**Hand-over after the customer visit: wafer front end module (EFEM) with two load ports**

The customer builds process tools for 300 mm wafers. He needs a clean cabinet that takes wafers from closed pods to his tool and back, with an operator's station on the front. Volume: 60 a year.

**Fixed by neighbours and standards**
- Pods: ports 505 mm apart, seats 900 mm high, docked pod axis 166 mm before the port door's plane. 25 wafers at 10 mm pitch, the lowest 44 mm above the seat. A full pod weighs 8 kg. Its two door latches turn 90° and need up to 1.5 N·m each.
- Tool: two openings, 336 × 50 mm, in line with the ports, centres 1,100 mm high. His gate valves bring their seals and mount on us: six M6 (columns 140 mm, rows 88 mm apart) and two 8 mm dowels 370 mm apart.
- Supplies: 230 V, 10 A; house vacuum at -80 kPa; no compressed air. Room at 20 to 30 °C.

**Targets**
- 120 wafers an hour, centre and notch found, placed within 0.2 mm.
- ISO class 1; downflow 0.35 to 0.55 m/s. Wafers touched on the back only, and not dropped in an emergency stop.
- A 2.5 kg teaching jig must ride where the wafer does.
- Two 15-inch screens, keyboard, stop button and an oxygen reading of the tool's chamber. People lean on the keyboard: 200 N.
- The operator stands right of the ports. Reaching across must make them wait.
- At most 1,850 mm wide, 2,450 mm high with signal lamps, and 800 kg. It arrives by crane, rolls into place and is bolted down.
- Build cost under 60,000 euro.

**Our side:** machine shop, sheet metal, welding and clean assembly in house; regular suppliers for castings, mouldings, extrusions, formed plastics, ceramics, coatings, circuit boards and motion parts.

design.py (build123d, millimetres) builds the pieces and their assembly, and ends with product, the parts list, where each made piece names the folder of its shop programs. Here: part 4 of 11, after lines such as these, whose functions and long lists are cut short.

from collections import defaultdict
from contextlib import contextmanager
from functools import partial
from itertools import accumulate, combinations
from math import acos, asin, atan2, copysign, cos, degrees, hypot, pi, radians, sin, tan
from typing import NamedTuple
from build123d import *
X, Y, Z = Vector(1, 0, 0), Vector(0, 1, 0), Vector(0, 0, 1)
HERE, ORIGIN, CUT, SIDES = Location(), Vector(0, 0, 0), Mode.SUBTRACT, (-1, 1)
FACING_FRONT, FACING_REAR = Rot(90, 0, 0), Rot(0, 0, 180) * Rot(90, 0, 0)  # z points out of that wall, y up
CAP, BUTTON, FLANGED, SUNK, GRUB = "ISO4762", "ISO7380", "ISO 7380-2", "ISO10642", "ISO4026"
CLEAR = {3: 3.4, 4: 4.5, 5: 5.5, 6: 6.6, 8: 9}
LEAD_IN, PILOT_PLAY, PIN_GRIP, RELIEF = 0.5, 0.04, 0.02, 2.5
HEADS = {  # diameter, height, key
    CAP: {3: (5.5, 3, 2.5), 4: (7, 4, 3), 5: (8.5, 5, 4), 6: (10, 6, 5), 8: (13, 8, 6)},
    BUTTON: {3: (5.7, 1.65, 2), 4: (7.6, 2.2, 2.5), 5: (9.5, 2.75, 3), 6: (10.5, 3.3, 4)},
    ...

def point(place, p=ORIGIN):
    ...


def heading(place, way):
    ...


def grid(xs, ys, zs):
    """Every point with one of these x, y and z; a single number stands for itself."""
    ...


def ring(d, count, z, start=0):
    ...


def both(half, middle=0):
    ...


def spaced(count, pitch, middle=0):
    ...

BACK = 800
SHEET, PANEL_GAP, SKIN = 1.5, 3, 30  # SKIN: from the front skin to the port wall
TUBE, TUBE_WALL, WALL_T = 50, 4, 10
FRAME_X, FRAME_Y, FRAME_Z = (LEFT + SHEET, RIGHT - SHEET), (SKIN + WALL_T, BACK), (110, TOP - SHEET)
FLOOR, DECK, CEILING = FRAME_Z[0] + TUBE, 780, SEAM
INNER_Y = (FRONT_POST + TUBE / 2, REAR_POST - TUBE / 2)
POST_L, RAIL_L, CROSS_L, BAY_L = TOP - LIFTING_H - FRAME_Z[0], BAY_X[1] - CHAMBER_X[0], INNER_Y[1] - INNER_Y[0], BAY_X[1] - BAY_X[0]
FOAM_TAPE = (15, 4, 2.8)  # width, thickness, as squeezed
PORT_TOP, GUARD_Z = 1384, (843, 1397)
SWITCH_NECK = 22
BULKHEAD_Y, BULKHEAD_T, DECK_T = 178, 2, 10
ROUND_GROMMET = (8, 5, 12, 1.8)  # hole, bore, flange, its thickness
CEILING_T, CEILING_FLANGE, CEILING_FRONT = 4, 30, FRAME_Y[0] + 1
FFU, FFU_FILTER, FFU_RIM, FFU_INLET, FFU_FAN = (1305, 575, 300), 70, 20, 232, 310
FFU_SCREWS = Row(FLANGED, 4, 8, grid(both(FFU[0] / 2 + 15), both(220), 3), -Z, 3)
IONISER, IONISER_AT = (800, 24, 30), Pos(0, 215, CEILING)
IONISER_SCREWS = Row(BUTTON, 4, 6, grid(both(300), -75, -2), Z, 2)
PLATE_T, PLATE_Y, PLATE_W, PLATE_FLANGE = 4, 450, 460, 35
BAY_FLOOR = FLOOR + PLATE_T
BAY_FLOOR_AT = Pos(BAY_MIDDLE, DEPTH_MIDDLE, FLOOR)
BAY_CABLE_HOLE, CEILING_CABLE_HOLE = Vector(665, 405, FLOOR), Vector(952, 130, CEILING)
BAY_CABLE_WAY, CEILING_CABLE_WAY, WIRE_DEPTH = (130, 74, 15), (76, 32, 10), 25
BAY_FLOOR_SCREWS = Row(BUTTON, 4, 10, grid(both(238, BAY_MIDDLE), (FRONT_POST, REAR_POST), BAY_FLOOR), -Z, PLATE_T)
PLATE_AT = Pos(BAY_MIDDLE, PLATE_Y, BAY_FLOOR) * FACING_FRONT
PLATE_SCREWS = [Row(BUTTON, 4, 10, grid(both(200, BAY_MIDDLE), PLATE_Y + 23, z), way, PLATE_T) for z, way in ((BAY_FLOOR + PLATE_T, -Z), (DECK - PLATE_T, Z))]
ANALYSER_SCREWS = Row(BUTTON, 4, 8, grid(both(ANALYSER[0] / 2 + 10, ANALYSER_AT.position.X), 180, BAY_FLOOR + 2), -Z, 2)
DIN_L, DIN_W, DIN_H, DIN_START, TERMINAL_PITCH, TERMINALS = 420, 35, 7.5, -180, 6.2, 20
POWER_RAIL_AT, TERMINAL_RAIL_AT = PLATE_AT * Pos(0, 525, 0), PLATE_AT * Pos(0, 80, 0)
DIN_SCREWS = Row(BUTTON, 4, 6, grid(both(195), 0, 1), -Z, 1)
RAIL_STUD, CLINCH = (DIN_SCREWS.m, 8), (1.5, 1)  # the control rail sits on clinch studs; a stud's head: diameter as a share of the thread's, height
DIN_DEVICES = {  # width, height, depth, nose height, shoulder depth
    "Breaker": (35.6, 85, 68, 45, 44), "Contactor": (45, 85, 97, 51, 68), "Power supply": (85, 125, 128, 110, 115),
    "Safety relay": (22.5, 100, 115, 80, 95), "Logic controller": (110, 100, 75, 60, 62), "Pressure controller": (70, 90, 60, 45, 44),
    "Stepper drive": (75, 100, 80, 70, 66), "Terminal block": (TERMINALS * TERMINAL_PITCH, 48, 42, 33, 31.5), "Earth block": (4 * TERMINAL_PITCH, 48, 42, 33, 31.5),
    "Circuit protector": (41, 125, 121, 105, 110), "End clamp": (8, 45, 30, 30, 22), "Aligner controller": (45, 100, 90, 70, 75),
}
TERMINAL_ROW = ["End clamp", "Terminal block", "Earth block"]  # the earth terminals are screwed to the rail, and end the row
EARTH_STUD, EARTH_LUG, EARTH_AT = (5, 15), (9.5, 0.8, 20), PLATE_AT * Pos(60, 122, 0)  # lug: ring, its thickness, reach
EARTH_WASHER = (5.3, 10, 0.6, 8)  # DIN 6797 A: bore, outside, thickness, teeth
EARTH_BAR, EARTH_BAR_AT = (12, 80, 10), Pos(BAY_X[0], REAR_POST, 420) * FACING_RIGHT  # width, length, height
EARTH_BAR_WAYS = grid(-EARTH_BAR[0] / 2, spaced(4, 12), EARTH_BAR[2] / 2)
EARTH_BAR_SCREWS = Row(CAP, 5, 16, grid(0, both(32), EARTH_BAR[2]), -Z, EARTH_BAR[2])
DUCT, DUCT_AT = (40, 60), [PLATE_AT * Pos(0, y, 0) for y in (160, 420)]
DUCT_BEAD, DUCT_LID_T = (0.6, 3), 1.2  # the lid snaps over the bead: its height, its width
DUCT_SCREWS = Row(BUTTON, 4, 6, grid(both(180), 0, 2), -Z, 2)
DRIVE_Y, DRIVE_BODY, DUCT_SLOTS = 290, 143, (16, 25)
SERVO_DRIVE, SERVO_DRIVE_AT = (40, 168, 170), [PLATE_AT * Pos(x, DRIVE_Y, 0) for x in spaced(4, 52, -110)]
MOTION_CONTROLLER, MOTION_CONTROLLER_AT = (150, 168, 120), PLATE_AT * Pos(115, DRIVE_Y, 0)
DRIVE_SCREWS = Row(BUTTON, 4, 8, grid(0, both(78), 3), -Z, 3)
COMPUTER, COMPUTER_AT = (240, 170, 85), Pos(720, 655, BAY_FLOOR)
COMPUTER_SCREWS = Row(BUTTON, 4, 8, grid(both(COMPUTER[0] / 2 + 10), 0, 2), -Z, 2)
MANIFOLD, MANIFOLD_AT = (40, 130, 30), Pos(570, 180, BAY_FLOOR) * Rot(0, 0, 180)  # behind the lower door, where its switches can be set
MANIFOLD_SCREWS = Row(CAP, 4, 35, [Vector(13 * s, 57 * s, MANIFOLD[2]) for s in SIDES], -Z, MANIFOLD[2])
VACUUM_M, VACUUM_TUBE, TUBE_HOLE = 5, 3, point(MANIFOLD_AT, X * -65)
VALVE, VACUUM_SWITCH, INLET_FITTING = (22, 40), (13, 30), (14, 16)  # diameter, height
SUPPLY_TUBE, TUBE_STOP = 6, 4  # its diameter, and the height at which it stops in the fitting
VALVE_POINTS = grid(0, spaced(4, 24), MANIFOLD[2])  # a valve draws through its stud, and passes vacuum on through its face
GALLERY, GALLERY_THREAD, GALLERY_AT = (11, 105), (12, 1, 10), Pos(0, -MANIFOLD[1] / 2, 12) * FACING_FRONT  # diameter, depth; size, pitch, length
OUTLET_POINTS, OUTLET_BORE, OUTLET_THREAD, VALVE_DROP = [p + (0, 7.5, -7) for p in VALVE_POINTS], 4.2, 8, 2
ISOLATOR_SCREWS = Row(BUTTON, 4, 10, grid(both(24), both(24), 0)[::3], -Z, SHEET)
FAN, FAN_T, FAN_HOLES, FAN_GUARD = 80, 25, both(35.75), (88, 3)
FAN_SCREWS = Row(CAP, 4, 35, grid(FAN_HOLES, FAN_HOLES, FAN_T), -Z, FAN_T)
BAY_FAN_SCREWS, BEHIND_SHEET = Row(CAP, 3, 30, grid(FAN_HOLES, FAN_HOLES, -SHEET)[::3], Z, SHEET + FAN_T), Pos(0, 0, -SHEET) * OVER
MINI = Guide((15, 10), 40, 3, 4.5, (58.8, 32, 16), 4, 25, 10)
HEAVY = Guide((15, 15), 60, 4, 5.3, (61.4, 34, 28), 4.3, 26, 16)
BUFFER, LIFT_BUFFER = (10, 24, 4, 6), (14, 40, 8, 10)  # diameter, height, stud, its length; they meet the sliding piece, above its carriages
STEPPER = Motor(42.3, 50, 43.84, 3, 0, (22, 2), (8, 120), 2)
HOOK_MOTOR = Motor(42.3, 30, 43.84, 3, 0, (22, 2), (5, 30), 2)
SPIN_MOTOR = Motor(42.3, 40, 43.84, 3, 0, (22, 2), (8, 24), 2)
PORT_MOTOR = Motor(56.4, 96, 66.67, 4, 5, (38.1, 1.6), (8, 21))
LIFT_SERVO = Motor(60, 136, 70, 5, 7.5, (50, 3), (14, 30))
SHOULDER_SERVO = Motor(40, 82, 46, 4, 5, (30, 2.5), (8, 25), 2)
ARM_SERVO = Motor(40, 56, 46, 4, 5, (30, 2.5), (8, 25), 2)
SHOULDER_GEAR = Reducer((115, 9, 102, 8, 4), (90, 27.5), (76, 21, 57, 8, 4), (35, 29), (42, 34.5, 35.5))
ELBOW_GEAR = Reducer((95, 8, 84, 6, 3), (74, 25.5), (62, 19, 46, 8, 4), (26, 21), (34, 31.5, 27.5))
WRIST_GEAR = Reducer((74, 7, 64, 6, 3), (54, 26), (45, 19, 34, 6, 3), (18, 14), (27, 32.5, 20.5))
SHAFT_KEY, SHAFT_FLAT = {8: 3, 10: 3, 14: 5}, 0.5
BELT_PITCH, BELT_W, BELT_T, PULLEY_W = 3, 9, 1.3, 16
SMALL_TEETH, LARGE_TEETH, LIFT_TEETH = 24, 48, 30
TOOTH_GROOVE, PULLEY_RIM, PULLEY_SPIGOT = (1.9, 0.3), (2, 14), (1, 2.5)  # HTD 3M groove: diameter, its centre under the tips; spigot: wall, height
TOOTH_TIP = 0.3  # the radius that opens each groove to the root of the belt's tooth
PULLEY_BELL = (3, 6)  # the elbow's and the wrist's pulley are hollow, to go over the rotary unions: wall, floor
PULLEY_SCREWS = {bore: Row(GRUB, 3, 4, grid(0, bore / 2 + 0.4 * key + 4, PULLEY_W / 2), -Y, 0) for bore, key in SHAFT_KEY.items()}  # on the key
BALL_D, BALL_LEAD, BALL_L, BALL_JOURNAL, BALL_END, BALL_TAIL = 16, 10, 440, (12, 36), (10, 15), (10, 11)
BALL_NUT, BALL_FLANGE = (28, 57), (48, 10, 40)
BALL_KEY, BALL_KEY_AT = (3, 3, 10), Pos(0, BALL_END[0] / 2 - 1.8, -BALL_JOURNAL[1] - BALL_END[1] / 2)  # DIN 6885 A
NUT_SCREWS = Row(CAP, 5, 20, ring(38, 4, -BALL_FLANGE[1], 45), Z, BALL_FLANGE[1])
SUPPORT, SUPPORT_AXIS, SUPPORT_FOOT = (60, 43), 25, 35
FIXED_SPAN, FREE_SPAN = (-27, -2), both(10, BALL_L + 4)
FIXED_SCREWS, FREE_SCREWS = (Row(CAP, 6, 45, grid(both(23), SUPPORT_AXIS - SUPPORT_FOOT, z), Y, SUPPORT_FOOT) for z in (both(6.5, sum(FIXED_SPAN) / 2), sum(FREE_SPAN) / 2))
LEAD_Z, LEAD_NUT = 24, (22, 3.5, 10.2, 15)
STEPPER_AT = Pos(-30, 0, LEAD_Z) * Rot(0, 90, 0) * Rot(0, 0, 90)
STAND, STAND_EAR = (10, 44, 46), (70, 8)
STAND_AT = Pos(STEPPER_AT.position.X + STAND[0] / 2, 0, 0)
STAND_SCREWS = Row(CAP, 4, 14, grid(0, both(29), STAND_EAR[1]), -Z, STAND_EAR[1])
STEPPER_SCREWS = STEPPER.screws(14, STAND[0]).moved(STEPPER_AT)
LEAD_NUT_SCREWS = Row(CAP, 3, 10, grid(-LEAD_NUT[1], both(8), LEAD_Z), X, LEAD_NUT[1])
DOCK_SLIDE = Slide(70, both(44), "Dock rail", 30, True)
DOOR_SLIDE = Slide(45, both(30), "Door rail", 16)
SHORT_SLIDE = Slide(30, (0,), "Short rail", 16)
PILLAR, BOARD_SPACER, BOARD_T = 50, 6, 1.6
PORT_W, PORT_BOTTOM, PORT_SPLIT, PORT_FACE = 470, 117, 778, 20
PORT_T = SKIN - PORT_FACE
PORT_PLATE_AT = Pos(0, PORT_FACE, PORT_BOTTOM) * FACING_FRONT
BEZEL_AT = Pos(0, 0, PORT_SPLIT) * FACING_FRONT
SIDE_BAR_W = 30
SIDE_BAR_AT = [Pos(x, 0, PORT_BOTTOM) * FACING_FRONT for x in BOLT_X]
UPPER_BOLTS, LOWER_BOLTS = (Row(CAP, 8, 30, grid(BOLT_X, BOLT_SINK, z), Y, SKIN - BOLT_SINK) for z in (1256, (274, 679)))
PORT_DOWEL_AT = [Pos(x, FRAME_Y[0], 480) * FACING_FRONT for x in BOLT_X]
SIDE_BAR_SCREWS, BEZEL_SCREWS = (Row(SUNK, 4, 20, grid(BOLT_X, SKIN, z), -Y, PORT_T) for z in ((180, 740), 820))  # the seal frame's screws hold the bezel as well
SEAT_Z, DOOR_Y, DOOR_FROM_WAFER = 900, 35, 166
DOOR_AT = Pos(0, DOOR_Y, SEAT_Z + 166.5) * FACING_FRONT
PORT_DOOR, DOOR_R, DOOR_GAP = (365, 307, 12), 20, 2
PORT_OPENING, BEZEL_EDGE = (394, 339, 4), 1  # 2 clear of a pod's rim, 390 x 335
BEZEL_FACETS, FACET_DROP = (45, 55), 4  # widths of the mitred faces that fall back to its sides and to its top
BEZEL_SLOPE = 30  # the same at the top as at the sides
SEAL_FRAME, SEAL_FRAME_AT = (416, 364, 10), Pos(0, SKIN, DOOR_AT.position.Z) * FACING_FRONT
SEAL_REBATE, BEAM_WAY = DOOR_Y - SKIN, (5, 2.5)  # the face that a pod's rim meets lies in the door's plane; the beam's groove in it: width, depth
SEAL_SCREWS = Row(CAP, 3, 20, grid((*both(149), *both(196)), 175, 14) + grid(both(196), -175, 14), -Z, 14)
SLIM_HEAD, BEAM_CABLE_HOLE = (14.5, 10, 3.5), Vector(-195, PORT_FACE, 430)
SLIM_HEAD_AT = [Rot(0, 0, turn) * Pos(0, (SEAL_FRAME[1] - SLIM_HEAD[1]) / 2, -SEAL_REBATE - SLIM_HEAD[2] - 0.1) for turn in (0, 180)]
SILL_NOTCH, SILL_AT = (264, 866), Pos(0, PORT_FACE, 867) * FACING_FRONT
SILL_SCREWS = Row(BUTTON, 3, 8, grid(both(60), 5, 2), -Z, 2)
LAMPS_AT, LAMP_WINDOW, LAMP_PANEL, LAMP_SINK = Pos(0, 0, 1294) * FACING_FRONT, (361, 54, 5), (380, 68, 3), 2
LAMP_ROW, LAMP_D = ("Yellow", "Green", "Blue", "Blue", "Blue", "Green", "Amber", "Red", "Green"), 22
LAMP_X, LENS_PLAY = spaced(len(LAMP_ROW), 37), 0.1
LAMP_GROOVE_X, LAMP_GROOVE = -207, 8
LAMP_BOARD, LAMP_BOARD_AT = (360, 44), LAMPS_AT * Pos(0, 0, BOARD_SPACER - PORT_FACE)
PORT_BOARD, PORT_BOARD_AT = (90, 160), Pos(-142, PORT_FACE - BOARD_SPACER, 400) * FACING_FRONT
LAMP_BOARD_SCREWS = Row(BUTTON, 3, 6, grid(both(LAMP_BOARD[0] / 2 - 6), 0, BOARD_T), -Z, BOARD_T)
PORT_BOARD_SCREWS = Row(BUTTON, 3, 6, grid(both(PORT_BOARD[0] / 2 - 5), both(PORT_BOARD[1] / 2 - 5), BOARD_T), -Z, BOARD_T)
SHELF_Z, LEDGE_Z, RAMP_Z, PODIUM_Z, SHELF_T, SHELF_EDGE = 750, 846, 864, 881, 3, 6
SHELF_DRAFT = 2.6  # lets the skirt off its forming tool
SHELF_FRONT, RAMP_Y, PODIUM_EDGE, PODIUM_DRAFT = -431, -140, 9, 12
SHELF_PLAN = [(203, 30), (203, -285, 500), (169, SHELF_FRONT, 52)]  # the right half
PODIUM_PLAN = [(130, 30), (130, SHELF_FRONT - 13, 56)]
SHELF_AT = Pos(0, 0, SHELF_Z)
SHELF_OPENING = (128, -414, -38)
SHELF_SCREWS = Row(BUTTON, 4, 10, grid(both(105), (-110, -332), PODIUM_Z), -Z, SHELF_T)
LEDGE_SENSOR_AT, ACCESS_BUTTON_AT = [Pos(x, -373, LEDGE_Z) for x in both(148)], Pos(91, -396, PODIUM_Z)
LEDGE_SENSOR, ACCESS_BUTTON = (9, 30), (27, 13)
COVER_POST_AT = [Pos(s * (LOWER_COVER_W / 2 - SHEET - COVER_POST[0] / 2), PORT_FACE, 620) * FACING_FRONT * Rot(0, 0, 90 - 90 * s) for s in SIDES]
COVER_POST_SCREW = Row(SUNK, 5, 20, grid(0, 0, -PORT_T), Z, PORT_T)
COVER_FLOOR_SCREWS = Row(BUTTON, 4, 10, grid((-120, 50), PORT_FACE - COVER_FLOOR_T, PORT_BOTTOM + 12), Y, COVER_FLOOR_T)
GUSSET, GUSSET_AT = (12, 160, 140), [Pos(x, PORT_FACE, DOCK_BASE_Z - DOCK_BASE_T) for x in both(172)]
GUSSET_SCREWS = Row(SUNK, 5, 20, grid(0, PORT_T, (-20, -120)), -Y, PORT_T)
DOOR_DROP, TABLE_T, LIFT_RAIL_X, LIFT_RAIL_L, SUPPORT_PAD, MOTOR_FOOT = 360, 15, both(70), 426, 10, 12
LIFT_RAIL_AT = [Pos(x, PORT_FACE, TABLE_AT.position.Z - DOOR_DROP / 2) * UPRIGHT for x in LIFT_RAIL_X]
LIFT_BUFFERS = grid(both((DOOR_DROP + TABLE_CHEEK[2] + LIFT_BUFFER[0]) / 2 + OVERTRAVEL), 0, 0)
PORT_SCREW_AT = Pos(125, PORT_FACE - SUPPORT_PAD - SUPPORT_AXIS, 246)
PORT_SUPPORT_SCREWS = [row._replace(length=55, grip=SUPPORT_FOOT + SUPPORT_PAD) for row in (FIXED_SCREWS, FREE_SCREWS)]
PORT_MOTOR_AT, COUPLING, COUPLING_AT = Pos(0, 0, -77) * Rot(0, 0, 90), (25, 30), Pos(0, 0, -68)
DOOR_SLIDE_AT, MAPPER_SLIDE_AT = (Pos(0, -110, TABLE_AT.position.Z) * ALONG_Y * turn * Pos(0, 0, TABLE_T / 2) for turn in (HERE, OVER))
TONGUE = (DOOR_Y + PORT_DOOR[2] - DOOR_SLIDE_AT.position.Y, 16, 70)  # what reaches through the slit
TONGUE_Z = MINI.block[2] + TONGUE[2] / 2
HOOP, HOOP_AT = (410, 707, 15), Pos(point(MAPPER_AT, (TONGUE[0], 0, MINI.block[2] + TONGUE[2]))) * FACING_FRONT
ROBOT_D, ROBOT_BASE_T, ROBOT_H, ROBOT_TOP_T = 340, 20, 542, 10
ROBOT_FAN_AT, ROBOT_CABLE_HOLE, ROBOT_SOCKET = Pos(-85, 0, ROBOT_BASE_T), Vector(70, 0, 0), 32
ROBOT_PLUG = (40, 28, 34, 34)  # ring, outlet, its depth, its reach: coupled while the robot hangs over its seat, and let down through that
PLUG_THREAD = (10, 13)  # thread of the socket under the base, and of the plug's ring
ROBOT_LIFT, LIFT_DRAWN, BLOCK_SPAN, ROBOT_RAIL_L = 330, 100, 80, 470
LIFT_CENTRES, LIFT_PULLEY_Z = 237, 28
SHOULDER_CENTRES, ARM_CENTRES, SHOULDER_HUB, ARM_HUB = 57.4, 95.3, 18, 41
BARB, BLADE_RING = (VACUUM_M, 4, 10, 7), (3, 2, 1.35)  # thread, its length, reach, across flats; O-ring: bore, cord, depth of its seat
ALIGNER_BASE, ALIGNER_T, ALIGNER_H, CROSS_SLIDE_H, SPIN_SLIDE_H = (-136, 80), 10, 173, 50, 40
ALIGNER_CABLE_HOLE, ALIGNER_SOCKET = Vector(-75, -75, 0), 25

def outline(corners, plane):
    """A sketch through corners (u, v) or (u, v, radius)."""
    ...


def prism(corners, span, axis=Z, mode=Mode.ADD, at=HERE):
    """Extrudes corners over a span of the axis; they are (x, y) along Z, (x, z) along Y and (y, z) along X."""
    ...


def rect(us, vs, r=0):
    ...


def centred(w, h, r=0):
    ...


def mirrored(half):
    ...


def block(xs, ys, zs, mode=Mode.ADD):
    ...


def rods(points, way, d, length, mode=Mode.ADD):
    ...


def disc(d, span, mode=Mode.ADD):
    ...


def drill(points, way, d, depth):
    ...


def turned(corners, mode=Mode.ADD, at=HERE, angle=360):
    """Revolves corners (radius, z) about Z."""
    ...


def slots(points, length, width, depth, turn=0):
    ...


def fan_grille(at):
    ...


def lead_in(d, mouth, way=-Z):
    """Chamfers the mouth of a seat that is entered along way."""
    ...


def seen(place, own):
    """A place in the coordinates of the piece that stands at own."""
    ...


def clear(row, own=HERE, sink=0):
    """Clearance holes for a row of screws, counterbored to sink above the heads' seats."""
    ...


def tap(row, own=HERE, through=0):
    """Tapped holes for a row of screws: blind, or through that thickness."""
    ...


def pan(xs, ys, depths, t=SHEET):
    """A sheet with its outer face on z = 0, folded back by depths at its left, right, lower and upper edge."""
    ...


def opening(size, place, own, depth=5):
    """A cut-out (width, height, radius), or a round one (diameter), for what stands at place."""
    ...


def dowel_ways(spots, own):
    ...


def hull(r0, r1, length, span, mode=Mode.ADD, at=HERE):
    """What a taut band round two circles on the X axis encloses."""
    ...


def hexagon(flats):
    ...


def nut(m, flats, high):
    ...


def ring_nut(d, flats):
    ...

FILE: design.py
def round_grommet(t):
    hole, bore, flange, lip = ROUND_GROMMET
    with BuildPart() as grommet:
        turned([(bore / 2, lip, 0.4), (flange / 2, lip, 0.7), (flange / 2, 0), (hole / 2, 0), (hole / 2, -t), (flange / 2, -t), (flange / 2, -t - lip, 0.7), (bore / 2, -t - lip, 0.4)])
    return grommet.part


def make_bulkhead_grommet():
    return round_grommet(BULKHEAD_T)


def make_post_grommet():
    hole, bore, *_ = ROUND_GROMMET
    with BuildPart() as grommet:  # its sleeve lines the way through post, wall and stile
        add(round_grommet(TUBE_WALL))
        turned(rect((bore / 2, hole / 2 - 0.7), (-INNER_Y[0], -TUBE_WALL)))
    return grommet.part


def edge_grommet(size, t):
    """A channel of rubber round the edge of a cut-out (width, height, radius)."""
    w, h, r = size
    with BuildPart() as strip:
        prism(centred(w, h, r), (0, t))
        for span in ((-1, 0), (t, t + 1)):
            prism(centred(w + 3, h + 3, r + 1.5), span)
        prism(centred(w - 4, h - 4, r - 2), (-1, t + 1), mode=CUT)
    return strip.part


def make_ceiling_grommet():
    return edge_grommet(CEILING_CABLE_WAY, CEILING_T)


def make_floor_grommet():
    return edge_grommet(BAY_CABLE_WAY, PLATE_T)


def make_ioniser():
    length, width, high = IONISER
    with BuildPart() as bar:
        prism(rect(both(width / 2), (-high, 0), 4), both(length / 2), X)
        rods(grid(spaced(13, 60), 0, -high), -Z, 12, 6)  # emitters
        for p in IONISER_SCREWS.points:
            block(both(12, p.X), (p.Y - 10, 0), (p.Z, 0))
        clear(IONISER_SCREWS)
    return bar.part


def make_filter_gasket():
    width, t, _ = FOAM_TAPE
    with BuildPart() as gasket:
        for mode, more in ((Mode.ADD, width), (CUT, -width)):
            prism(centred(FFU[0] - FFU_RIM + more, FFU[1] - FFU_RIM + more), (0, t), mode=mode)
    return gasket.part


def make_filter_case():
    length, width, high = FFU
    with BuildPart() as case:
        prism(centred(length, width), (FOAM_TAPE[2], high))
        prism(centred(length - 2, width - 2), (FFU_FILTER, high - 1), mode=CUT)
        disc(FFU_INLET, (high - 1, high), CUT)
        prism(centred(FFU_INLET + 10, 24), (high - 1, high))
        prism(centred(FFU[0] - 2 * FFU_RIM, FFU[1] - 2 * FFU_RIM), (0, 7), mode=CUT)
        for p in FFU_SCREWS.points:
            block(both(16, p.X), both(20, p.Y), (0, FFU_SCREWS.grip))
            block(both(1.5, copysign(FFU[0] / 2 + 0.5, p.X)), both(20, p.Y), (0, 30))
        clear(FFU_SCREWS)
    return case.part


def make_filter_fan():
    top = FFU[2] - 1
    with BuildPart() as fan:
        disc(100, (top - 120, top))
        disc(FFU_FAN, (top - 120, top - 117))
        for turn in range(0, 360, 60):
            prism([(80, 0), (140, 60), (138, 62), (78, 2)], (top - 117, top - 12), at=Rot(0, 0, turn))
        turned(rect((FFU_INLET / 2, FFU_FAN / 2), (top - 12, top - 9)))
    return fan.part


# ---- Electrics
def make_bay_floor():
    with BuildPart() as floor:
        prism(centred(BAY_L - 2, BACK - FRAME_Y[0] - 2), (0, PLATE_T))
        slots(grid(spaced(2, 130, 80), spaced(7, 22, -70), 0), 110, 8, 5)
        opening(BAY_CABLE_WAY, Pos(BAY_CABLE_HOLE), BAY_FLOOR_AT)
        opening((30, 100, 10), Pos(TUBE_HOLE), BAY_FLOOR_AT)
        clear(BAY_FLOOR_SCREWS, BAY_FLOOR_AT)
        for row in (PLATE_SCREWS[0], ANALYSER_SCREWS, COMPUTER_SCREWS.moved(COMPUTER_AT), MANIFOLD_SCREWS.moved(MANIFOLD_AT)):
            tap(row, BAY_FLOOR_AT, through=PLATE_T)
    return floor.part

def make_mounting_plate():
    with BuildPart() as plate:
        pan(both(PLATE_W / 2), (0, DECK - BAY_FLOOR), (0, 0, PLATE_FLANGE, PLATE_FLANGE), PLATE_T)
        for row in PLATE_SCREWS:
            clear(row, PLATE_AT)
        opening(EARTH_STUD[0], EARTH_AT, PLATE_AT)
        for row, spots in ((DIN_SCREWS, (POWER_RAIL_AT, TERMINAL_RAIL_AT)), (DUCT_SCREWS, DUCT_AT), (DRIVE_SCREWS, (*SERVO_DRIVE_AT, MOTION_CONTROLLER_AT))):
            for at in spots:
                tap(row.moved(at), PLATE_AT, through=PLATE_T)
    return plate.part


def clinch_stud(m, length):
    with BuildPart() as stud:
        disc(m, (0, length))  # ribs under the head bite into the sheet
        disc(CLINCH[0] * m, (-CLINCH[1], 0))
    return stud.part


def make_rail_stud():
    return clinch_stud(*RAIL_STUD)


def make_earth_stud():
    return clinch_stud(*EARTH_STUD)


def make_earth_bar():
    w, length, high = EARTH_BAR
    heads = [Vector(0, p.Y, high) for p in EARTH_BAR_WAYS]
    with BuildPart() as bar:
        prism(centred(w, length), (0, high))
        drill(EARTH_BAR_WAYS, X, 4.5, w)
        rods(heads, Z, 6, 4)  # a clamping screw for each conductor
        with Locations(*(p + Z * 4 for p in heads)):
            Box(1, 6, 3, mode=CUT)
        clear(EARTH_BAR_SCREWS)
    return bar.part


def make_earth_lug():
    d, t, reach = EARTH_LUG
    with BuildPart() as lug:
        hull(d / 2, 2, reach / 2, (0, t))
        rods([Vector(reach / 2 - 1, 0, 3.2)], X, 6, reach / 2 + 1)
        disc(EARTH_STUD[0] + 0.3, (0, t), CUT)
    return lug.part


def make_earth_washer():
    bore, d, t, teeth = EARTH_WASHER
    with BuildPart() as washer:
        turned(rect((bore / 2, d / 2), (0, t)))
        with PolarLocations(d / 2, teeth):
            Box(2.4, 1.6, 4 * t, mode=CUT)
    return washer.part


def make_earth_nut():
    return nut(EARTH_STUD[0], 8, 4.7)  # ISO 4032


def make_din_rail():
    with BuildPart() as rail:  # top hat 35 x 7.5
        prism(mirrored([(13.5, 0), (13.5, DIN_H - 1), (DIN_W / 2, DIN_H - 1), (DIN_W / 2, DIN_H), (12.5, DIN_H), (12.5, 1)]), both(DIN_L / 2), X)
        clear(DIN_SCREWS)
    return rail.part


def make_din_device(name):
    w, h, deep, nose, shoulder = DIN_DEVICES[name]
    with BuildPart() as case:
        prism(centred(w, h), (3.5, DIN_H + shoulder))
        prism(centred(w, nose), (DIN_H, DIN_H + deep))
        prism(mirrored([(16, 0), (16, DIN_H - 1), (DIN_W / 2, DIN_H - 1), (DIN_W / 2, DIN_H)]), both(w), X, CUT)
        pitch = TERMINAL_PITCH if name in TERMINAL_ROW else 15
        drill(grid(spaced(max(1, int(w / pitch + 0.1)), pitch), both((h + nose) / 4), DIN_H + shoulder), -Z, 4, 5)
    return case.part


def make_wiring_duct():
    (w, deep), (bead, ramp), wall = DUCT, DUCT_BEAD, DUCT_SCREWS.grip
    with BuildPart() as duct:
        prism(mirrored([(w / 2, 0), (w / 2, deep - ramp), (w / 2 + bead, deep - ramp), (w / 2, deep), (w / 2 - wall, deep), (w / 2 - wall, wall)]), both(DIN_L / 2), X)
        with Locations(*grid(spaced(*DUCT_SLOTS), 0, deep)):
            Box(8, 2 * w, 2 * (deep - 12), mode=CUT)
        clear(DUCT_SCREWS)
    return duct.part


def make_duct_lid():
    (bead, ramp), half = DUCT_BEAD, DUCT[0] / 2
    inner, outer = half + bead + 0.1, half + bead + 0.1 + DUCT_LID_T
    with BuildPart() as lid:
        prism(mirrored([(outer, DUCT_LID_T, 1), (outer, -2 * ramp), (inner, -2 * ramp), (half, -ramp), (inner, -ramp), (inner, 0)]), both(DIN_L / 2), X)
    return lid.part


def drive_case(size):
    w, h, deep = size
    with BuildPart() as case:
        prism(centred(w, h), (0, DRIVE_SCREWS.grip))
        prism(centred(w, DRIVE_BODY, 2), (0, deep - 10))
        for y in spaced(3, 42):  # plugs
            block(both(w / 2 - 10), both(14, y), (0, deep))
        clear(DRIVE_SCREWS)
    return case.part


def make_servo_drive():
    return drive_case(SERVO_DRIVE)


def make_motion_controller():
    return drive_case(MOTION_CONTROLLER)


def make_computer():
    w, deep, high = COMPUTER
    with BuildPart() as case:
        prism(centred(w + 40, deep), (0, COMPUTER_SCREWS.grip))
        prism(centred(w, deep), (0, high))
        with Locations(*grid(spaced(14, 16), 0, high)):
            Box(10, deep, 24, mode=CUT)
        clear(COMPUTER_SCREWS)
    return case.part


def make_vacuum_manifold():
    """A gallery feeds four valves; from each a cross bore leads to a barb on one side and a switch on the other."""
    w, length, high = MANIFOLD
    with BuildPart() as manifold:
        prism(centred(w, length, 2), (0, high))
        drill([GALLERY_AT.position], Y, *GALLERY)
        drill([GALLERY_AT.position], Y, *GALLERY_THREAD[::2])
        drill(VALVE_POINTS, -Z, OUTLET_BORE, high - GALLERY_AT.position.Z)
        drill(VALVE_POINTS, -Z, VACUUM_M, OUTLET_THREAD)
        drill(OUTLET_POINTS, Z, VALVE_DROP, high)
        drill([p - X * w / 2 for p in OUTLET_POINTS], X, OUTLET_BORE, w)
        for s in SIDES:
            drill([p + X * s * w / 2 for p in OUTLET_POINTS], X * -s, VACUUM_M, OUTLET_THREAD)
        clear(MANIFOLD_SCREWS)
    return manifold.part


def screw_in(size, m, reach, bore):
    """A round body on a hollow stud."""
    d, high = size
    turned([(0, -reach), (m / 2, -reach), (m / 2, 0), (d / 2, 0), (d / 2, high, 1.5), (0, high)])
    turned(rect((d / 2 - 0.5, d / 2), both(0.5, high / 3)), CUT)
    disc(bore, (-reach, high / 3), CUT)


def make_vacuum_valve():
    with BuildPart() as valve:
        screw_in(VALVE, VACUUM_M, BARB[1], VALVE_DROP)
        turned(rect(both(VALVE_DROP, OUTLET_POINTS[0].Y - VALVE_POINTS[0].Y), (0, 1)), CUT)  # outlet
        disc(VALVE_DROP, both(4, VALVE[1]), CUT)  # vent
    return valve.part


def make_vacuum_switch():
    with BuildPart() as switch:
        screw_in(VACUUM_SWITCH, VACUUM_M, BARB[1], VALVE_DROP)
    return switch.part


def make_inlet_fitting():
    with BuildPart() as fitting:
        screw_in(INLET_FITTING, GALLERY_THREAD[0], OUTLET_THREAD, 4)
        disc(SUPPLY_TUBE, (TUBE_STOP, INLET_FITTING[1]), CUT)
    return fitting.part


def make_isolator_body():
    with BuildPart() as body:
        prism(centred(62, 62, 4), (-70, -SHEET))
        disc(8, (-SHEET, 3))
        tap(ISOLATOR_SCREWS)
    return body.part


def make_isolator_handle():
    with BuildPart() as handle:
        disc(54, (0, 12))
        prism(centred(12, 54, 4), (12, 32))
        disc(8, (0, 3), CUT)
    return handle.part


def make_mains_gland():
    with BuildPart() as gland:
        prism(hexagon(30), (0, 6))
        turned([(6, -10), (12.5, -10), (12.5, 6), (14, 6), (14, 28, 5), (6, 28)])
        disc(12, (0, 6), CUT)
    return gland.part


def make_host_socket():
    with BuildPart() as coupler:
        turned([(0, -30), (SWITCH_NECK / 2, -30), (SWITCH_NECK / 2, 0), (15, 0), (15, 5, 1.5), (0, 5)])
        for span in ((-9, 5), (-30, -16)):  # RJ45
            prism(mirrored([(5.9, 4), (5.9, -3), (2.5, -3), (2.5, -6)]), span, mode=CUT)
    return coupler.part


def make_tool_socket():
    with BuildPart() as shell:
        prism(hexagon(17), (0, 4))
        disc(12, (-16, 10))
        drill(ring(5, 4, 10), -Z, 1, 8)
    return shell.part


def make_gland_nut():
    return ring_nut(25, 32)


def socket(d, wall, nose=0):
    with BuildPart() as body:
        disc(d, (-nose, wall))
        prism(hexagon(d + 5), (wall, wall + 5))
    return body.part


def make_robot_socket():
    return socket(ROBOT_SOCKET, ROBOT_BASE_T, PLUG_THREAD[0])


def make_robot_plug():
    ring_d, outlet, deep, reach = ROBOT_PLUG
    with BuildPart() as plug:
        turned([(0, 0), (ring_d / 2, 0), (ring_d / 2, -16, 1), (ROBOT_SOCKET / 2, -16), (ROBOT_SOCKET / 2, -deep - ROBOT_SOCKET / 2, 6), (0, -deep - ROBOT_SOCKET / 2)])
        rods([Z * -deep], X, outlet, reach)
        disc(ROBOT_SOCKET, (-PLUG_THREAD[1], 0), CUT)
    return plug.part


def make_aligner_socket():
    return socket(ALIGNER_SOCKET, ALIGNER_T)


def make_inlet_union():
    with BuildPart() as union:
        prism(hexagon(17), (0, 12))
        disc(12, (-20, 0))
        Hole(3)
    return union.part


def make_union_nut():
    return ring_nut(12, 17)


def make_fan_frame():
    with BuildPart() as frame:
        prism(centred(FAN, FAN, 4), (0, FAN_T))
        disc(FAN - 4, (0, FAN_T), CUT)
        prism(centred(FAN - 2, 5), (0, 3))
        disc(32, (0, 3))
        clear(FAN_SCREWS)
    return frame.part


def make_fan_guard():
    side, t = FAN_GUARD
    with BuildPart() as guard:
        prism(centred(side, side, 6), (0, t))
        fan_grille(HERE)
        tap(BAY_FAN_SCREWS, Pos(0, 0, FAN_T), through=t)
    return guard.part


def make_fan_rotor():
    with BuildPart() as rotor:
        disc(32, (3, FAN_T - 2))
        for turn in range(0, 360, 72):
            prism([(-8, 5), (-6, 5), (8, FAN_T - 3), (6, FAN_T - 3)], (10, FAN / 2 - 4), X, at=Rot(0, 0, turn))
    return rotor.part


# ---- Bought drive parts
def rail_section(guide, play=0):
    half, high = guide.rail[0] / 2 + play, guide.rail[1]
    return mirrored([(half, 0), (half, high - 5), (half - 1.2, high - 4), (half - 1.2, high - 3), (half, high - 2), (half, high + play)])


def rail(guide, length):
    with BuildPart() as bar:
        prism(rail_section(guide), both(length / 2), X)
        clear(guide.rail_screws(length), sink=guide.sink)
    return bar.part


def grease_nipple(foot, way):
    at = Plane(foot, z_dir=way).location
    prism(hexagon(5), (-1, 2), at=at)
    turned([(0.5, 2), (1.4, 2), (1.4, 3), (2, 4), (1.2, 5.5), (0.5, 5.5)], at=at)


def carriage(guide):
    length, width, top = guide.block
    with BuildPart() as runner:
        prism(centred(length - 16, width), (guide.gap, top))
        prism(centred(length, width - 1), (guide.gap, top - 0.5))  # end caps with wipers
        prism(rail_section(guide, 0.03), both(length), X, CUT)
        if guide == HEAVY:
            grease_nipple((length / 2 - 4, (width - 1) / 2, top - 6), Y)
        tap(guide.block_screws(0, 0), through=guide.m + 1)
    return runner.part


def make_dock_rail():
    return rail(MINI, DOCK_SLIDE.rail_length())


def make_door_rail():
    return rail(MINI, DOOR_SLIDE.rail_length())


def make_short_rail():
    return rail(MINI, SHORT_SLIDE.rail_length())


def make_lift_rail():
    return rail(HEAVY, LIFT_RAIL_L)


def make_robot_rail():
    return rail(HEAVY, ROBOT_RAIL_L)


def make_mini_carriage():
    return carriage(MINI)


def make_lift_carriage():
    return carriage(HEAVY)


def stop_bolt(d, high, m, stud):
    with BuildPart() as stop:
        turned([(0, -stud), (m / 2, -stud), (m / 2, 0), (d / 2, 0), (d / 2, high, 1), (0, high)])
        prism(hexagon(key := HEADS[CAP][m][2]), (high - key, high), mode=CUT)
    return stop.part


def make_end_stop():
    return stop_bolt(*BUFFER)


def make_lift_stop():
    return stop_bolt(*LIFT_BUFFER)


def motor_case(motor):
    side, length = motor.square, motor.length
    with BuildPart() as case:
        prism(centred(side, side), (-length, 0))
        chamfer(case.edges().filter_by(Axis.Z), side / 25)
        disc(motor.pilot[0], (0, motor.pilot[1]))
        block(both(7), (0, motor.plug().Y), both(5, motor.plug().Z))
        disc(motor.shaft[0] + 0.06, (5 - length, motor.pilot[1]), CUT)
        disc(side / 2 + 0.2, (7.95 - length, -5.95), CUT)
        if motor.flange:
            drill(motor.screws(0).points, -Z, 2 * CLEAR[motor.m], length)
            clear(motor.screws(0))
        else:
            tap(motor.screws(0), through=4.5)
    return case.part


def motor_shaft(motor, drive="flat"):
    d, reach = motor.shaft
    with BuildPart() as shaft:
        disc(d, (5.5 - motor.length, reach))
        disc(motor.square / 2, (8 - motor.length, -6))  # rotor
        if drive == "flat":
            block(both(d), (-d, SHAFT_FLAT - d / 2), (reach - 15, reach), CUT)
        if drive == "key":
            block(both(SHAFT_KEY[d] / 2), (0, d / 2 + 0.4 * SHAFT_KEY[d]), (reach - 16, reach - 2))
    return shaft.part


def make_stepper_case():
    return motor_case(STEPPER)


def make_stepper_shaft():
    return motor_shaft(STEPPER, drive="thread")


def make_hook_motor_case():
    return motor_case(HOOK_MOTOR)


def make_hook_motor_shaft():
    return motor_shaft(HOOK_MOTOR)


def make_spin_motor_case():
    with BuildPart() as case:
        add(motor_case(SPIN_MOTOR))
        Hole(1.5)  # vacuum
    return case.part


def make_spin_motor_shaft():
    with BuildPart() as shaft:
        add(motor_shaft(SPIN_MOTOR))
        Hole(1.5)  # vacuum
    return shaft.part


def make_port_motor_case():
    return motor_case(PORT_MOTOR)


def make_port_motor_shaft():
    return motor_shaft(PORT_MOTOR)


def make_lift_servo_case():
    return motor_case(LIFT_SERVO)


def make_lift_servo_shaft():
    return motor_shaft(LIFT_SERVO, drive="key")


def make_shoulder_servo_case():
    return motor_case(SHOULDER_SERVO)


def make_shoulder_servo_shaft():
    return motor_shaft(SHOULDER_SERVO, drive="key")


def make_arm_servo_case():
    return motor_case(ARM_SERVO)


def make_arm_servo_shaft():
    return motor_shaft(ARM_SERVO, drive="key")


def make_lead_nut():
    flange, t, body, length = LEAD_NUT
    with BuildPart() as nut:
        rods([X * -t], X, flange, t)
        rods([X * -t], X, body - 0.1, length)
        drill([X * -t], X, STEPPER.shaft[0], length)
        clear(LEAD_NUT_SCREWS, Pos(0, 0, LEAD_Z))
    return nut.part


def make_key_stepper_case():
    return make_stepper_case()


def make_key_stepper_shaft():
    return make_stepper_shaft()


def make_key_nut():
    return make_lead_nut()


def make_pulley_key():
    width, high, length = BALL_KEY
    with BuildPart() as key:
        with BuildSketch(Plane.XZ):
            SlotOverall(length, width, rotation=90)
        extrude(amount=high, dir=Y)
    return key.part


def make_ball_screw():
    with BuildPart() as screw:
        disc(BALL_D, (0, BALL_L))
        disc(BALL_JOURNAL[0], (-BALL_JOURNAL[1], 0))
        disc(BALL_END[0], (-BALL_JOURNAL[1] - BALL_END[1], 0))
        disc(BALL_TAIL[0], (0, BALL_L + BALL_TAIL[1]))
        add(BALL_KEY_AT * make_pulley_key(), mode=CUT)
    return screw.part


def make_ball_nut():
    d, t, flats = BALL_FLANGE
    with BuildPart() as nut:
        disc(d, (-t, 0))
        block(both(d), both(flats / 2), (-t, 0), Mode.INTERSECT)
        disc(BALL_NUT[0] - 0.02, (0, BALL_NUT[1] - t))
        grease_nipple((0, -flats / 2, -t / 2), -Y)
        Hole(BALL_D / 2)
        clear(NUT_SCREWS)
    return nut.part


def support(span, row, ring_d):
    middle = sum(span) / 2
    with BuildPart() as housing:
        block(both(SUPPORT[0] / 2), (SUPPORT_AXIS - SUPPORT_FOOT, SUPPORT_AXIS), span)
        block(both(17), (SUPPORT_AXIS - SUPPORT[1], 0), span)
        disc(ring_d + 0.06, span, CUT)
        disc(ring_d + 5.06, both(2.03, middle), CUT)
        clear(row)
    return housing.part


def support_ring(span, middle, bore, ring_d):
    with BuildPart() as inner:
        disc(ring_d, span)
        disc(ring_d + 5, both(2, middle))
        disc(bore - 0.01, span, CUT)
    return inner.part


def make_fixed_support():
    return support(FIXED_SPAN, FIXED_SCREWS, 19)


def make_fixed_support_ring():
    return support_ring((2 - BALL_JOURNAL[1], 0), sum(FIXED_SPAN) / 2, BALL_JOURNAL[0], 19)


def make_free_support():
    return support(FREE_SPAN, FREE_SCREWS, 18)


def make_free_support_ring():
    return support_ring((BALL_L, BALL_L + 8), sum(FREE_SPAN) / 2, BALL_TAIL[0], 18)


def make_coupling():
    d, length = COUPLING
    with BuildPart() as coupling:
        disc(d, (0, length))
        for z in spaced(3, 3, length / 2):
            turned(rect((d / 2 - 3, d / 2), both(0.7, z)), CUT)
        disc(PORT_MOTOR.shaft[0], (0, length), CUT)
        disc(BALL_END[0], (length / 2, length), CUT)
    return coupling.part


def gear_housing(gear):
    d, top = gear.output[:2]
    with BuildPart() as case:
        disc(gear.body[0] - 0.02, (-gear.body[1], top - 4))
        disc(gear.flange[0], (0, gear.flange[1]))
        disc(d + 0.06, (2, top), CUT)
        disc(d + 4.06, (5.97, 10.03), CUT)  # crossed rollers
        Hole(gear.shaft[0] / 2 + 0.03)
        disc(gear.shaft[0] + 8.06, (-16.03, -7.97), CUT)  # wave generator
        clear(gear.flange_screws())
    return case.part


def gear_output(gear):
    d, top, *_, m = gear.output
    with BuildPart() as output:
        disc(d, (2.3, top))
        disc(d + 4, (6, 10))
        Hole(gear.shaft[0] / 2 + 0.45)
        tap(gear.output_screws().moved(Pos(0, 0, top)), through=1.5 * m)
    return output.part


def gear_input(gear):
    d, end, _ = gear.inlet
    with BuildPart() as shaft:
        disc(gear.shaft[0], (-end, gear.output[1] + 1))
        disc(gear.shaft[0] + 8, (-16, -8))
        disc(d, (-end, -gear.body[1] - 0.4))
        Hole(gear.shaft[1] / 2)
        tap(gear.pulley_screws(0).moved(Pos(0, 0, -end)), through=4.5)
    return shaft.part


def make_shoulder_reducer_housing():
    return gear_housing(SHOULDER_GEAR)


def make_shoulder_reducer_output():
    return gear_output(SHOULDER_GEAR)


def make_shoulder_reducer_input():
    return gear_input(SHOULDER_GEAR)


def make_elbow_reducer_housing():
    return gear_housing(ELBOW_GEAR)


def make_elbow_reducer_output():
    return gear_output(ELBOW_GEAR)


def make_elbow_reducer_input():
    return gear_input(ELBOW_GEAR)


def make_wrist_reducer_housing():
    return gear_housing(WRIST_GEAR)


def make_wrist_reducer_output():
    return gear_output(WRIST_GEAR)


def make_wrist_reducer_input():
    return gear_input(WRIST_GEAR)


def tip_radius(teeth):
    return teeth * BELT_PITCH / (2 * pi) - 0.38


def groove_points(teeth, z):
    return ring(2 * (tip_radius(teeth) - TOOTH_GROOVE[1]), teeth, z)


def shaft_pulley(teeth, bore):
    """A flanged HTD pulley from z = 0."""
    r, side = tip_radius(teeth), (PULLEY_W - BELT_W - 1) / 2
    with BuildPart() as pulley:
        turned([(0, 0), (r + 2.5, 0), (r + 2.5, side), (r, side), (r, PULLEY_W - side), (r + 2.5, PULLEY_W - side), (r + 2.5, PULLEY_W), (0, PULLEY_W)])
        drill(groove_points(teeth, side), Z, TOOTH_GROOVE[0], PULLEY_W - 2 * side)
        Hole(bore / 2)
        if bore in SHAFT_KEY:
            block(both(SHAFT_KEY[bore] / 2), (0, bore / 2 + 0.45 * SHAFT_KEY[bore]), (0, PULLEY_W), CUT)
        drill([Z * PULLEY_W / 2], Y, PULLEY_SCREWS[bore].m, tip_radius(teeth))
    return pulley.part


def hub_outline(gear, hub):
    """From the spigot that centres a pulley in its reducer's hollow shaft, down the hub to the rim."""
    spigot, r, top = (gear.shaft[1] - PILOT_PLAY) / 2, gear.inlet[0] / 2 + PULLEY_BELL[0] * (hub == ARM_HUB), hub + PULLEY_SPIGOT[1]
    return [(spigot - LEAD_IN, top), (spigot, top - LEAD_IN), (spigot, hub), (r, hub), (r, PULLEY_RIM[1])]


def gear_pulley(gear, hub):
    """It has no flanges: those of the motor's pulley guide the belt."""
    r, (low, high), screws = tip_radius(LARGE_TEETH), PULLEY_RIM, gear.pulley_screws(hub)
    bore = gear.shaft[1] / 2 - PULLEY_SPIGOT[0]
    with BuildPart() as pulley:
        turned([*hub_outline(gear, hub), (r, high), (r, low), (bore, low), (bore, hub + PULLEY_SPIGOT[1])])
        drill(groove_points(LARGE_TEETH, low), Z, TOOTH_GROOVE[0], high - low)
        fillet([edge for edge in pulley.edges().filter_by(Axis.Z) if abs(hypot(edge.center().X, edge.center().Y) - r) < 0.001], TOOTH_TIP)
        disc(gear.inlet[0], (0, screws.points[0].Z), CUT)
        clear(screws)
    return pulley.part


def make_motor_pulley():
    return shaft_pulley(SMALL_TEETH, ARM_SERVO.shaft[0])


def make_lift_motor_pulley():
    return shaft_pulley(LIFT_TEETH, LIFT_SERVO.shaft[0])


def make_lift_screw_pulley():
    return shaft_pulley(LIFT_TEETH, BALL_END[0])


def make_shoulder_pulley():
    return gear_pulley(SHOULDER_GEAR, SHOULDER_HUB)


def make_elbow_pulley():
    return gear_pulley(ELBOW_GEAR, ARM_HUB)


def make_wrist_pulley():
    return gear_pulley(WRIST_GEAR, ARM_HUB)


def belt(first, second, centres):
    span = both(BELT_W / 2, PULLEY_W / 2)
    with BuildPart() as band:
        hull(tip_radius(first) + BELT_T, tip_radius(second) + BELT_T, centres, span)
        hull(tip_radius(first), tip_radius(second), centres, span, CUT)
    return band.part


def make_lift_belt():
    return belt(LIFT_TEETH, LIFT_TEETH, LIFT_CENTRES)


def make_shoulder_belt():
    return belt(LARGE_TEETH, SMALL_TEETH, SHOULDER_CENTRES)


def make_arm_belt():
    return belt(LARGE_TEETH, SMALL_TEETH, ARM_CENTRES)


# ---- Short slides
def make_stepper_stand():
    t, w, high = STAND
    with BuildPart() as stand:
        prism(mirrored([(STAND_EAR[0] / 2, 0), (STAND_EAR[0] / 2, STAND_EAR[1]), (w / 2, STAND_EAR[1], 3.5), (w / 2, high, 3)]), both(t / 2), X)
        drill([Vector(-t / 2, 0, LEAD_Z)], X, STEPPER.pilot[0] + 0.1, t)
        lead_in(STEPPER.pilot[0] + 0.1, Vector(-t / 2, 0, LEAD_Z), X)
        clear(STAND_SCREWS)
        clear(STEPPER_SCREWS, STAND_AT)
    return stand.part


def slide_bed(slide, at, through=0):
    """The tapped holes for a slide's rails, stops and motor stand."""
    for row in (STAND_SCREWS.moved(STAND_AT), *(MINI.rail_screws(slide.rail_length()).moved(place) for place in slide.rail_places())):
        tap(row.moved(at), through=through)
    drill([point(at, p) for p in slide.buffers()], heading(at, -Z), BUFFER[2], through or BUFFER[3] + 2)


def slide_holes(slide, sink):
    """A slide's holes for its nut and carriages."""
    drill([Z * LEAD_Z], X, LEAD_NUT[2], STEPPER.shaft[1] + STEPPER_AT.position.X + 4)
    tap(LEAD_NUT_SCREWS)
    clear(slide.block_screws(), sink=sink)


# ---- Load port
def make_port_plate():
    own = PORT_PLATE_AT
    slit_top = point(DOOR_SLIDE_AT, Z * TONGUE_Z).Z + TONGUE[2] / 2 + 6
    slit_bottom = HOOP_AT.position.Z - DOOR_DROP - 6
    with BuildPart() as plate:
        block(both(PORT_W / 2), (0, PORT_TOP - PORT_BOTTOM), (-PORT_T, 0))
        opening(PORT_OPENING, DOOR_AT, own, depth=DOOR_Y)
        opening(9, Pos(BEAM_CABLE_HOLE) * FACING_FRONT, own, depth=PORT_T)
        dowel_ways(PORT_DOWEL_AT, own)
        prism(rect(both(TONGUE[1] / 2 + 3), (slit_bottom - PORT_BOTTOM, slit_top - PORT_BOTTOM), 5), (-PORT_T, 0), mode=CUT)
        for row in (UPPER_BOLTS, LOWER_BOLTS, SIDE_BAR_SCREWS, BEZEL_SCREWS, SEAL_SCREWS.moved(SEAL_FRAME_AT),
                    *(GUSSET_SCREWS.moved(at) for at in GUSSET_AT), *(COVER_POST_SCREW.moved(at) for at in COVER_POST_AT)):
            clear(row, own)
        for row in (SILL_SCREWS.moved(SILL_AT), COVER_FLOOR_SCREWS, *(row.moved(PORT_SCREW_AT) for row in PORT_SUPPORT_SCREWS),
                    *(HEAVY.rail_screws(LIFT_RAIL_L).moved(at) for at in LIFT_RAIL_AT)):
            tap(row, own, through=PORT_T)
        drill([point(seen(LIFT_RAIL_AT[0], own), p) for p in LIFT_BUFFERS], -Z, LIFT_BUFFER[2], PORT_T)
        for row in (LAMP_BOARD_SCREWS.moved(LAMP_BOARD_AT), PORT_BOARD_SCREWS.moved(PORT_BOARD_AT)):
            tap(row, own, through=BOARD_SPACER + PORT_T)
    return plate.part

def make_port_bezel():
    door, lamps = seen(DOOR_AT, BEZEL_AT).position.Y, seen(LAMPS_AT, BEZEL_AT)
    high = PORT_TOP - PORT_SPLIT
    side, top = ([(edge, -PORT_FACE), (edge, -FACET_DROP - BEZEL_EDGE), (edge - BEZEL_EDGE, -FACET_DROP), (edge - width, 0)] for edge, width in zip((PORT_W / 2, high), BEZEL_FACETS))
    with BuildPart() as bezel:
        prism(mirrored(side), (0, high), Y)
        prism([*top, (0, 0), (0, -PORT_FACE)], both(PORT_W / 2), X, Mode.INTERSECT)
        extrude(outline(centred(*PORT_OPENING), Plane((0, door, -PORT_FACE))), PORT_FACE, taper=-BEZEL_SLOPE, mode=CUT)
        prism(rect(both(SILL_NOTCH[0] / 2), (SILL_NOTCH[1] - PORT_SPLIT, door), 4), (-PORT_FACE, 0), mode=CUT)
        for at in GUSSET_AT:
            prism(rect(both(GUSSET[0] / 2 + 3, at.position.X), (-10, at.position.Z - PORT_SPLIT + 4), 4), (-PORT_FACE, 0), mode=CUT)
        opening(LAMP_WINDOW, lamps, HERE)
        prism(centred(LAMP_PANEL[0] + 1, LAMP_PANEL[1] + 1, 5), (-PORT_FACE, -LAMP_SINK), mode=CUT, at=lamps)
        outer, inner = both(LAMP_GROOVE / 2, LAMP_GROOVE_X)
        top = lamps.position.Y
        prism([(outer, 0), (-172, 0), (-172, 80, 4), (inner, 80), (inner, top - 30), (-180, top - 30), (-180, top), (outer, top, 4)], (-PORT_FACE, 6 - PORT_FACE), mode=CUT)
        clear(UPPER_BOLTS, BEZEL_AT, sink=PORT_FACE)
        clear(SEAL_SCREWS.moved(SEAL_FRAME_AT), BEZEL_AT, sink=PORT_FACE)
        tap(BEZEL_SCREWS, BEZEL_AT)
    return bezel.part


def make_port_side_bar():
    with BuildPart() as bar:
        block(both(SIDE_BAR_W / 2), (0, PORT_SPLIT - PORT_BOTTOM - 1), (-PORT_FACE, 0))
        clear(LOWER_BOLTS, SIDE_BAR_AT[0], sink=PORT_FACE)
        tap(SIDE_BAR_SCREWS, SIDE_BAR_AT[0])
    return bar.part


def make_seal_frame():
    w, h, t = SEAL_FRAME
    with BuildPart() as frame:
        prism(centred(w, h, 4), (-t, 0))
        prism(centred(PORT_DOOR[0] + 2 * DOOR_GAP, PORT_DOOR[1] + 2 * DOOR_GAP, DOOR_R + DOOR_GAP), (-t, 0), mode=CUT)
        prism(centred(*PORT_OPENING), (-SEAL_REBATE, 0), mode=CUT)
        prism(centred(BEAM_WAY[0], h), (-SEAL_REBATE - BEAM_WAY[1], 0), mode=CUT)  # way of the beam that finds a wafer which stands out
        for at in SLIM_HEAD_AT:
            prism(rect(both(SLIM_HEAD[0] / 2 + 2.5), (-SLIM_HEAD[1] / 2, SLIM_HEAD[1]), 2.5), (0, t), mode=CUT, at=at)
        tap(SEAL_SCREWS, through=t)
    return frame.part


def make_slim_beam_head():
    with BuildPart() as head:
        prism(centred(*SLIM_HEAD[:2], 1), (0, SLIM_HEAD[2]))
    return head.part


def make_port_sill():
    with BuildPart() as sill:
        prism(mirrored([(110, 0), (110, 14, 1), (77, 14, 1), (73, 21, 1)]), (0, SILL_SCREWS.grip))
        clear(SILL_SCREWS)
    return sill.part


def make_lamp_panel():
    with BuildPart() as panel:
        prism(centred(*LAMP_PANEL[:2], 5), (-LAMP_PANEL[2], 0))
        drill(grid(LAMP_X, 0, 0), -Z, LAMP_D, LAMP_PANEL[2])
    return panel.part


def make_lamp_lens():
    with BuildPart() as lens:
        disc(LAMP_D - LENS_PLAY, (-LAMP_PANEL[2], 0.5))
        disc(LAMP_D + 3, (-LAMP_PANEL[2] - 1.5, -LAMP_PANEL[2]))
    return lens.part


def board(size, row):
    with BuildPart() as card:
        prism(centred(*size, 2), (0, BOARD_T))
        clear(row)
    return card.part


def make_lamp_board():
    return board(LAMP_BOARD, LAMP_BOARD_SCREWS)


def make_port_board():
    return board(PORT_BOARD, PORT_BOARD_SCREWS)


def drafted(plan, z, wall, draft, mode=Mode.ADD):
    """Draws a plan, less wall, up from z to above the shelf cover."""
    with BuildSketch(Plane.XY.offset(z - SHELF_Z)) as sketch:
        add(outline(mirrored(plan)[::-1], Plane.XY))
        if wall:
            offset(amount=-wall)
    extrude(sketch.sketch, PODIUM_Z + 10 - z, taper=draft, mode=mode)


def shelf_body(wall, rear=-0.5, below=0):
    """The shelf cover as a solid, less wall: a ledge that rises to the rear, and a podium blended into it."""
    ahead, behind = SHELF_FRONT - 40, SHELF_PLAN[0][1]
    roof = [(behind, RAMP_Z), (-12, RAMP_Z, 60), (RAMP_Y, LEDGE_Z, 100), (ahead, LEDGE_Z)]
    top = PODIUM_Z - SHELF_Z - wall

    def between(first, second):
        edges = [{e for f in body.faces() if test(f) for e in f.edges()} for test in (first, second)]
        return [e for e in body.edges() if e in edges[0] & edges[1]]

    def flank(f):
        return abs(f.normal_at().Z - sin(radians(PODIUM_DRAFT))) < 0.001

    def skirt(f):
        return abs(f.normal_at().Z - sin(radians(SHELF_DRAFT))) < 0.001

    with BuildPart() as body:
        prism([(ahead, -below), (behind, -below)] + [(y, z - SHELF_Z - wall, *r) for y, z, *r in roof], both(PORT_W / 2), X)
        drafted(PODIUM_PLAN, LEDGE_Z - 10, wall, PODIUM_DRAFT)
        block(both(PORT_W), (ahead, behind), (top, PODIUM_Z), CUT)
        block(both(PORT_W), (rear, behind), (-below, PODIUM_Z), CUT)
        fillet(between(flank, lambda f: f.center().Z > top - 0.1), PODIUM_EDGE - wall)
        fillet(between(flank, lambda f: f.normal_at().Z > 0.95), PODIUM_EDGE + wall)
        drafted(SHELF_PLAN, SHELF_Z - below, wall - below * tan(radians(SHELF_DRAFT)), SHELF_DRAFT, Mode.INTERSECT)
        fillet(between(skirt, lambda f: f.normal_at().Z > 0.1), SHELF_EDGE - wall)
    return body.part


def make_shelf_cover():
    width, front, rear = SHELF_OPENING
    with BuildPart() as cover:
        add(shelf_body(0))
        add(shelf_body(SHELF_T), mode=CUT)
        prism(rect(both(width / 2), (front, rear), 5), (RAMP_Z - SHELF_Z, PODIUM_Z), mode=CUT)
        for size, at in ((ACCESS_BUTTON, ACCESS_BUTTON_AT), *((LEDGE_SENSOR, at) for at in LEDGE_SENSOR_AT)):
            opening((*size, 3), at, SHELF_AT)
        clear(SHELF_SCREWS, SHELF_AT)
    return cover.part
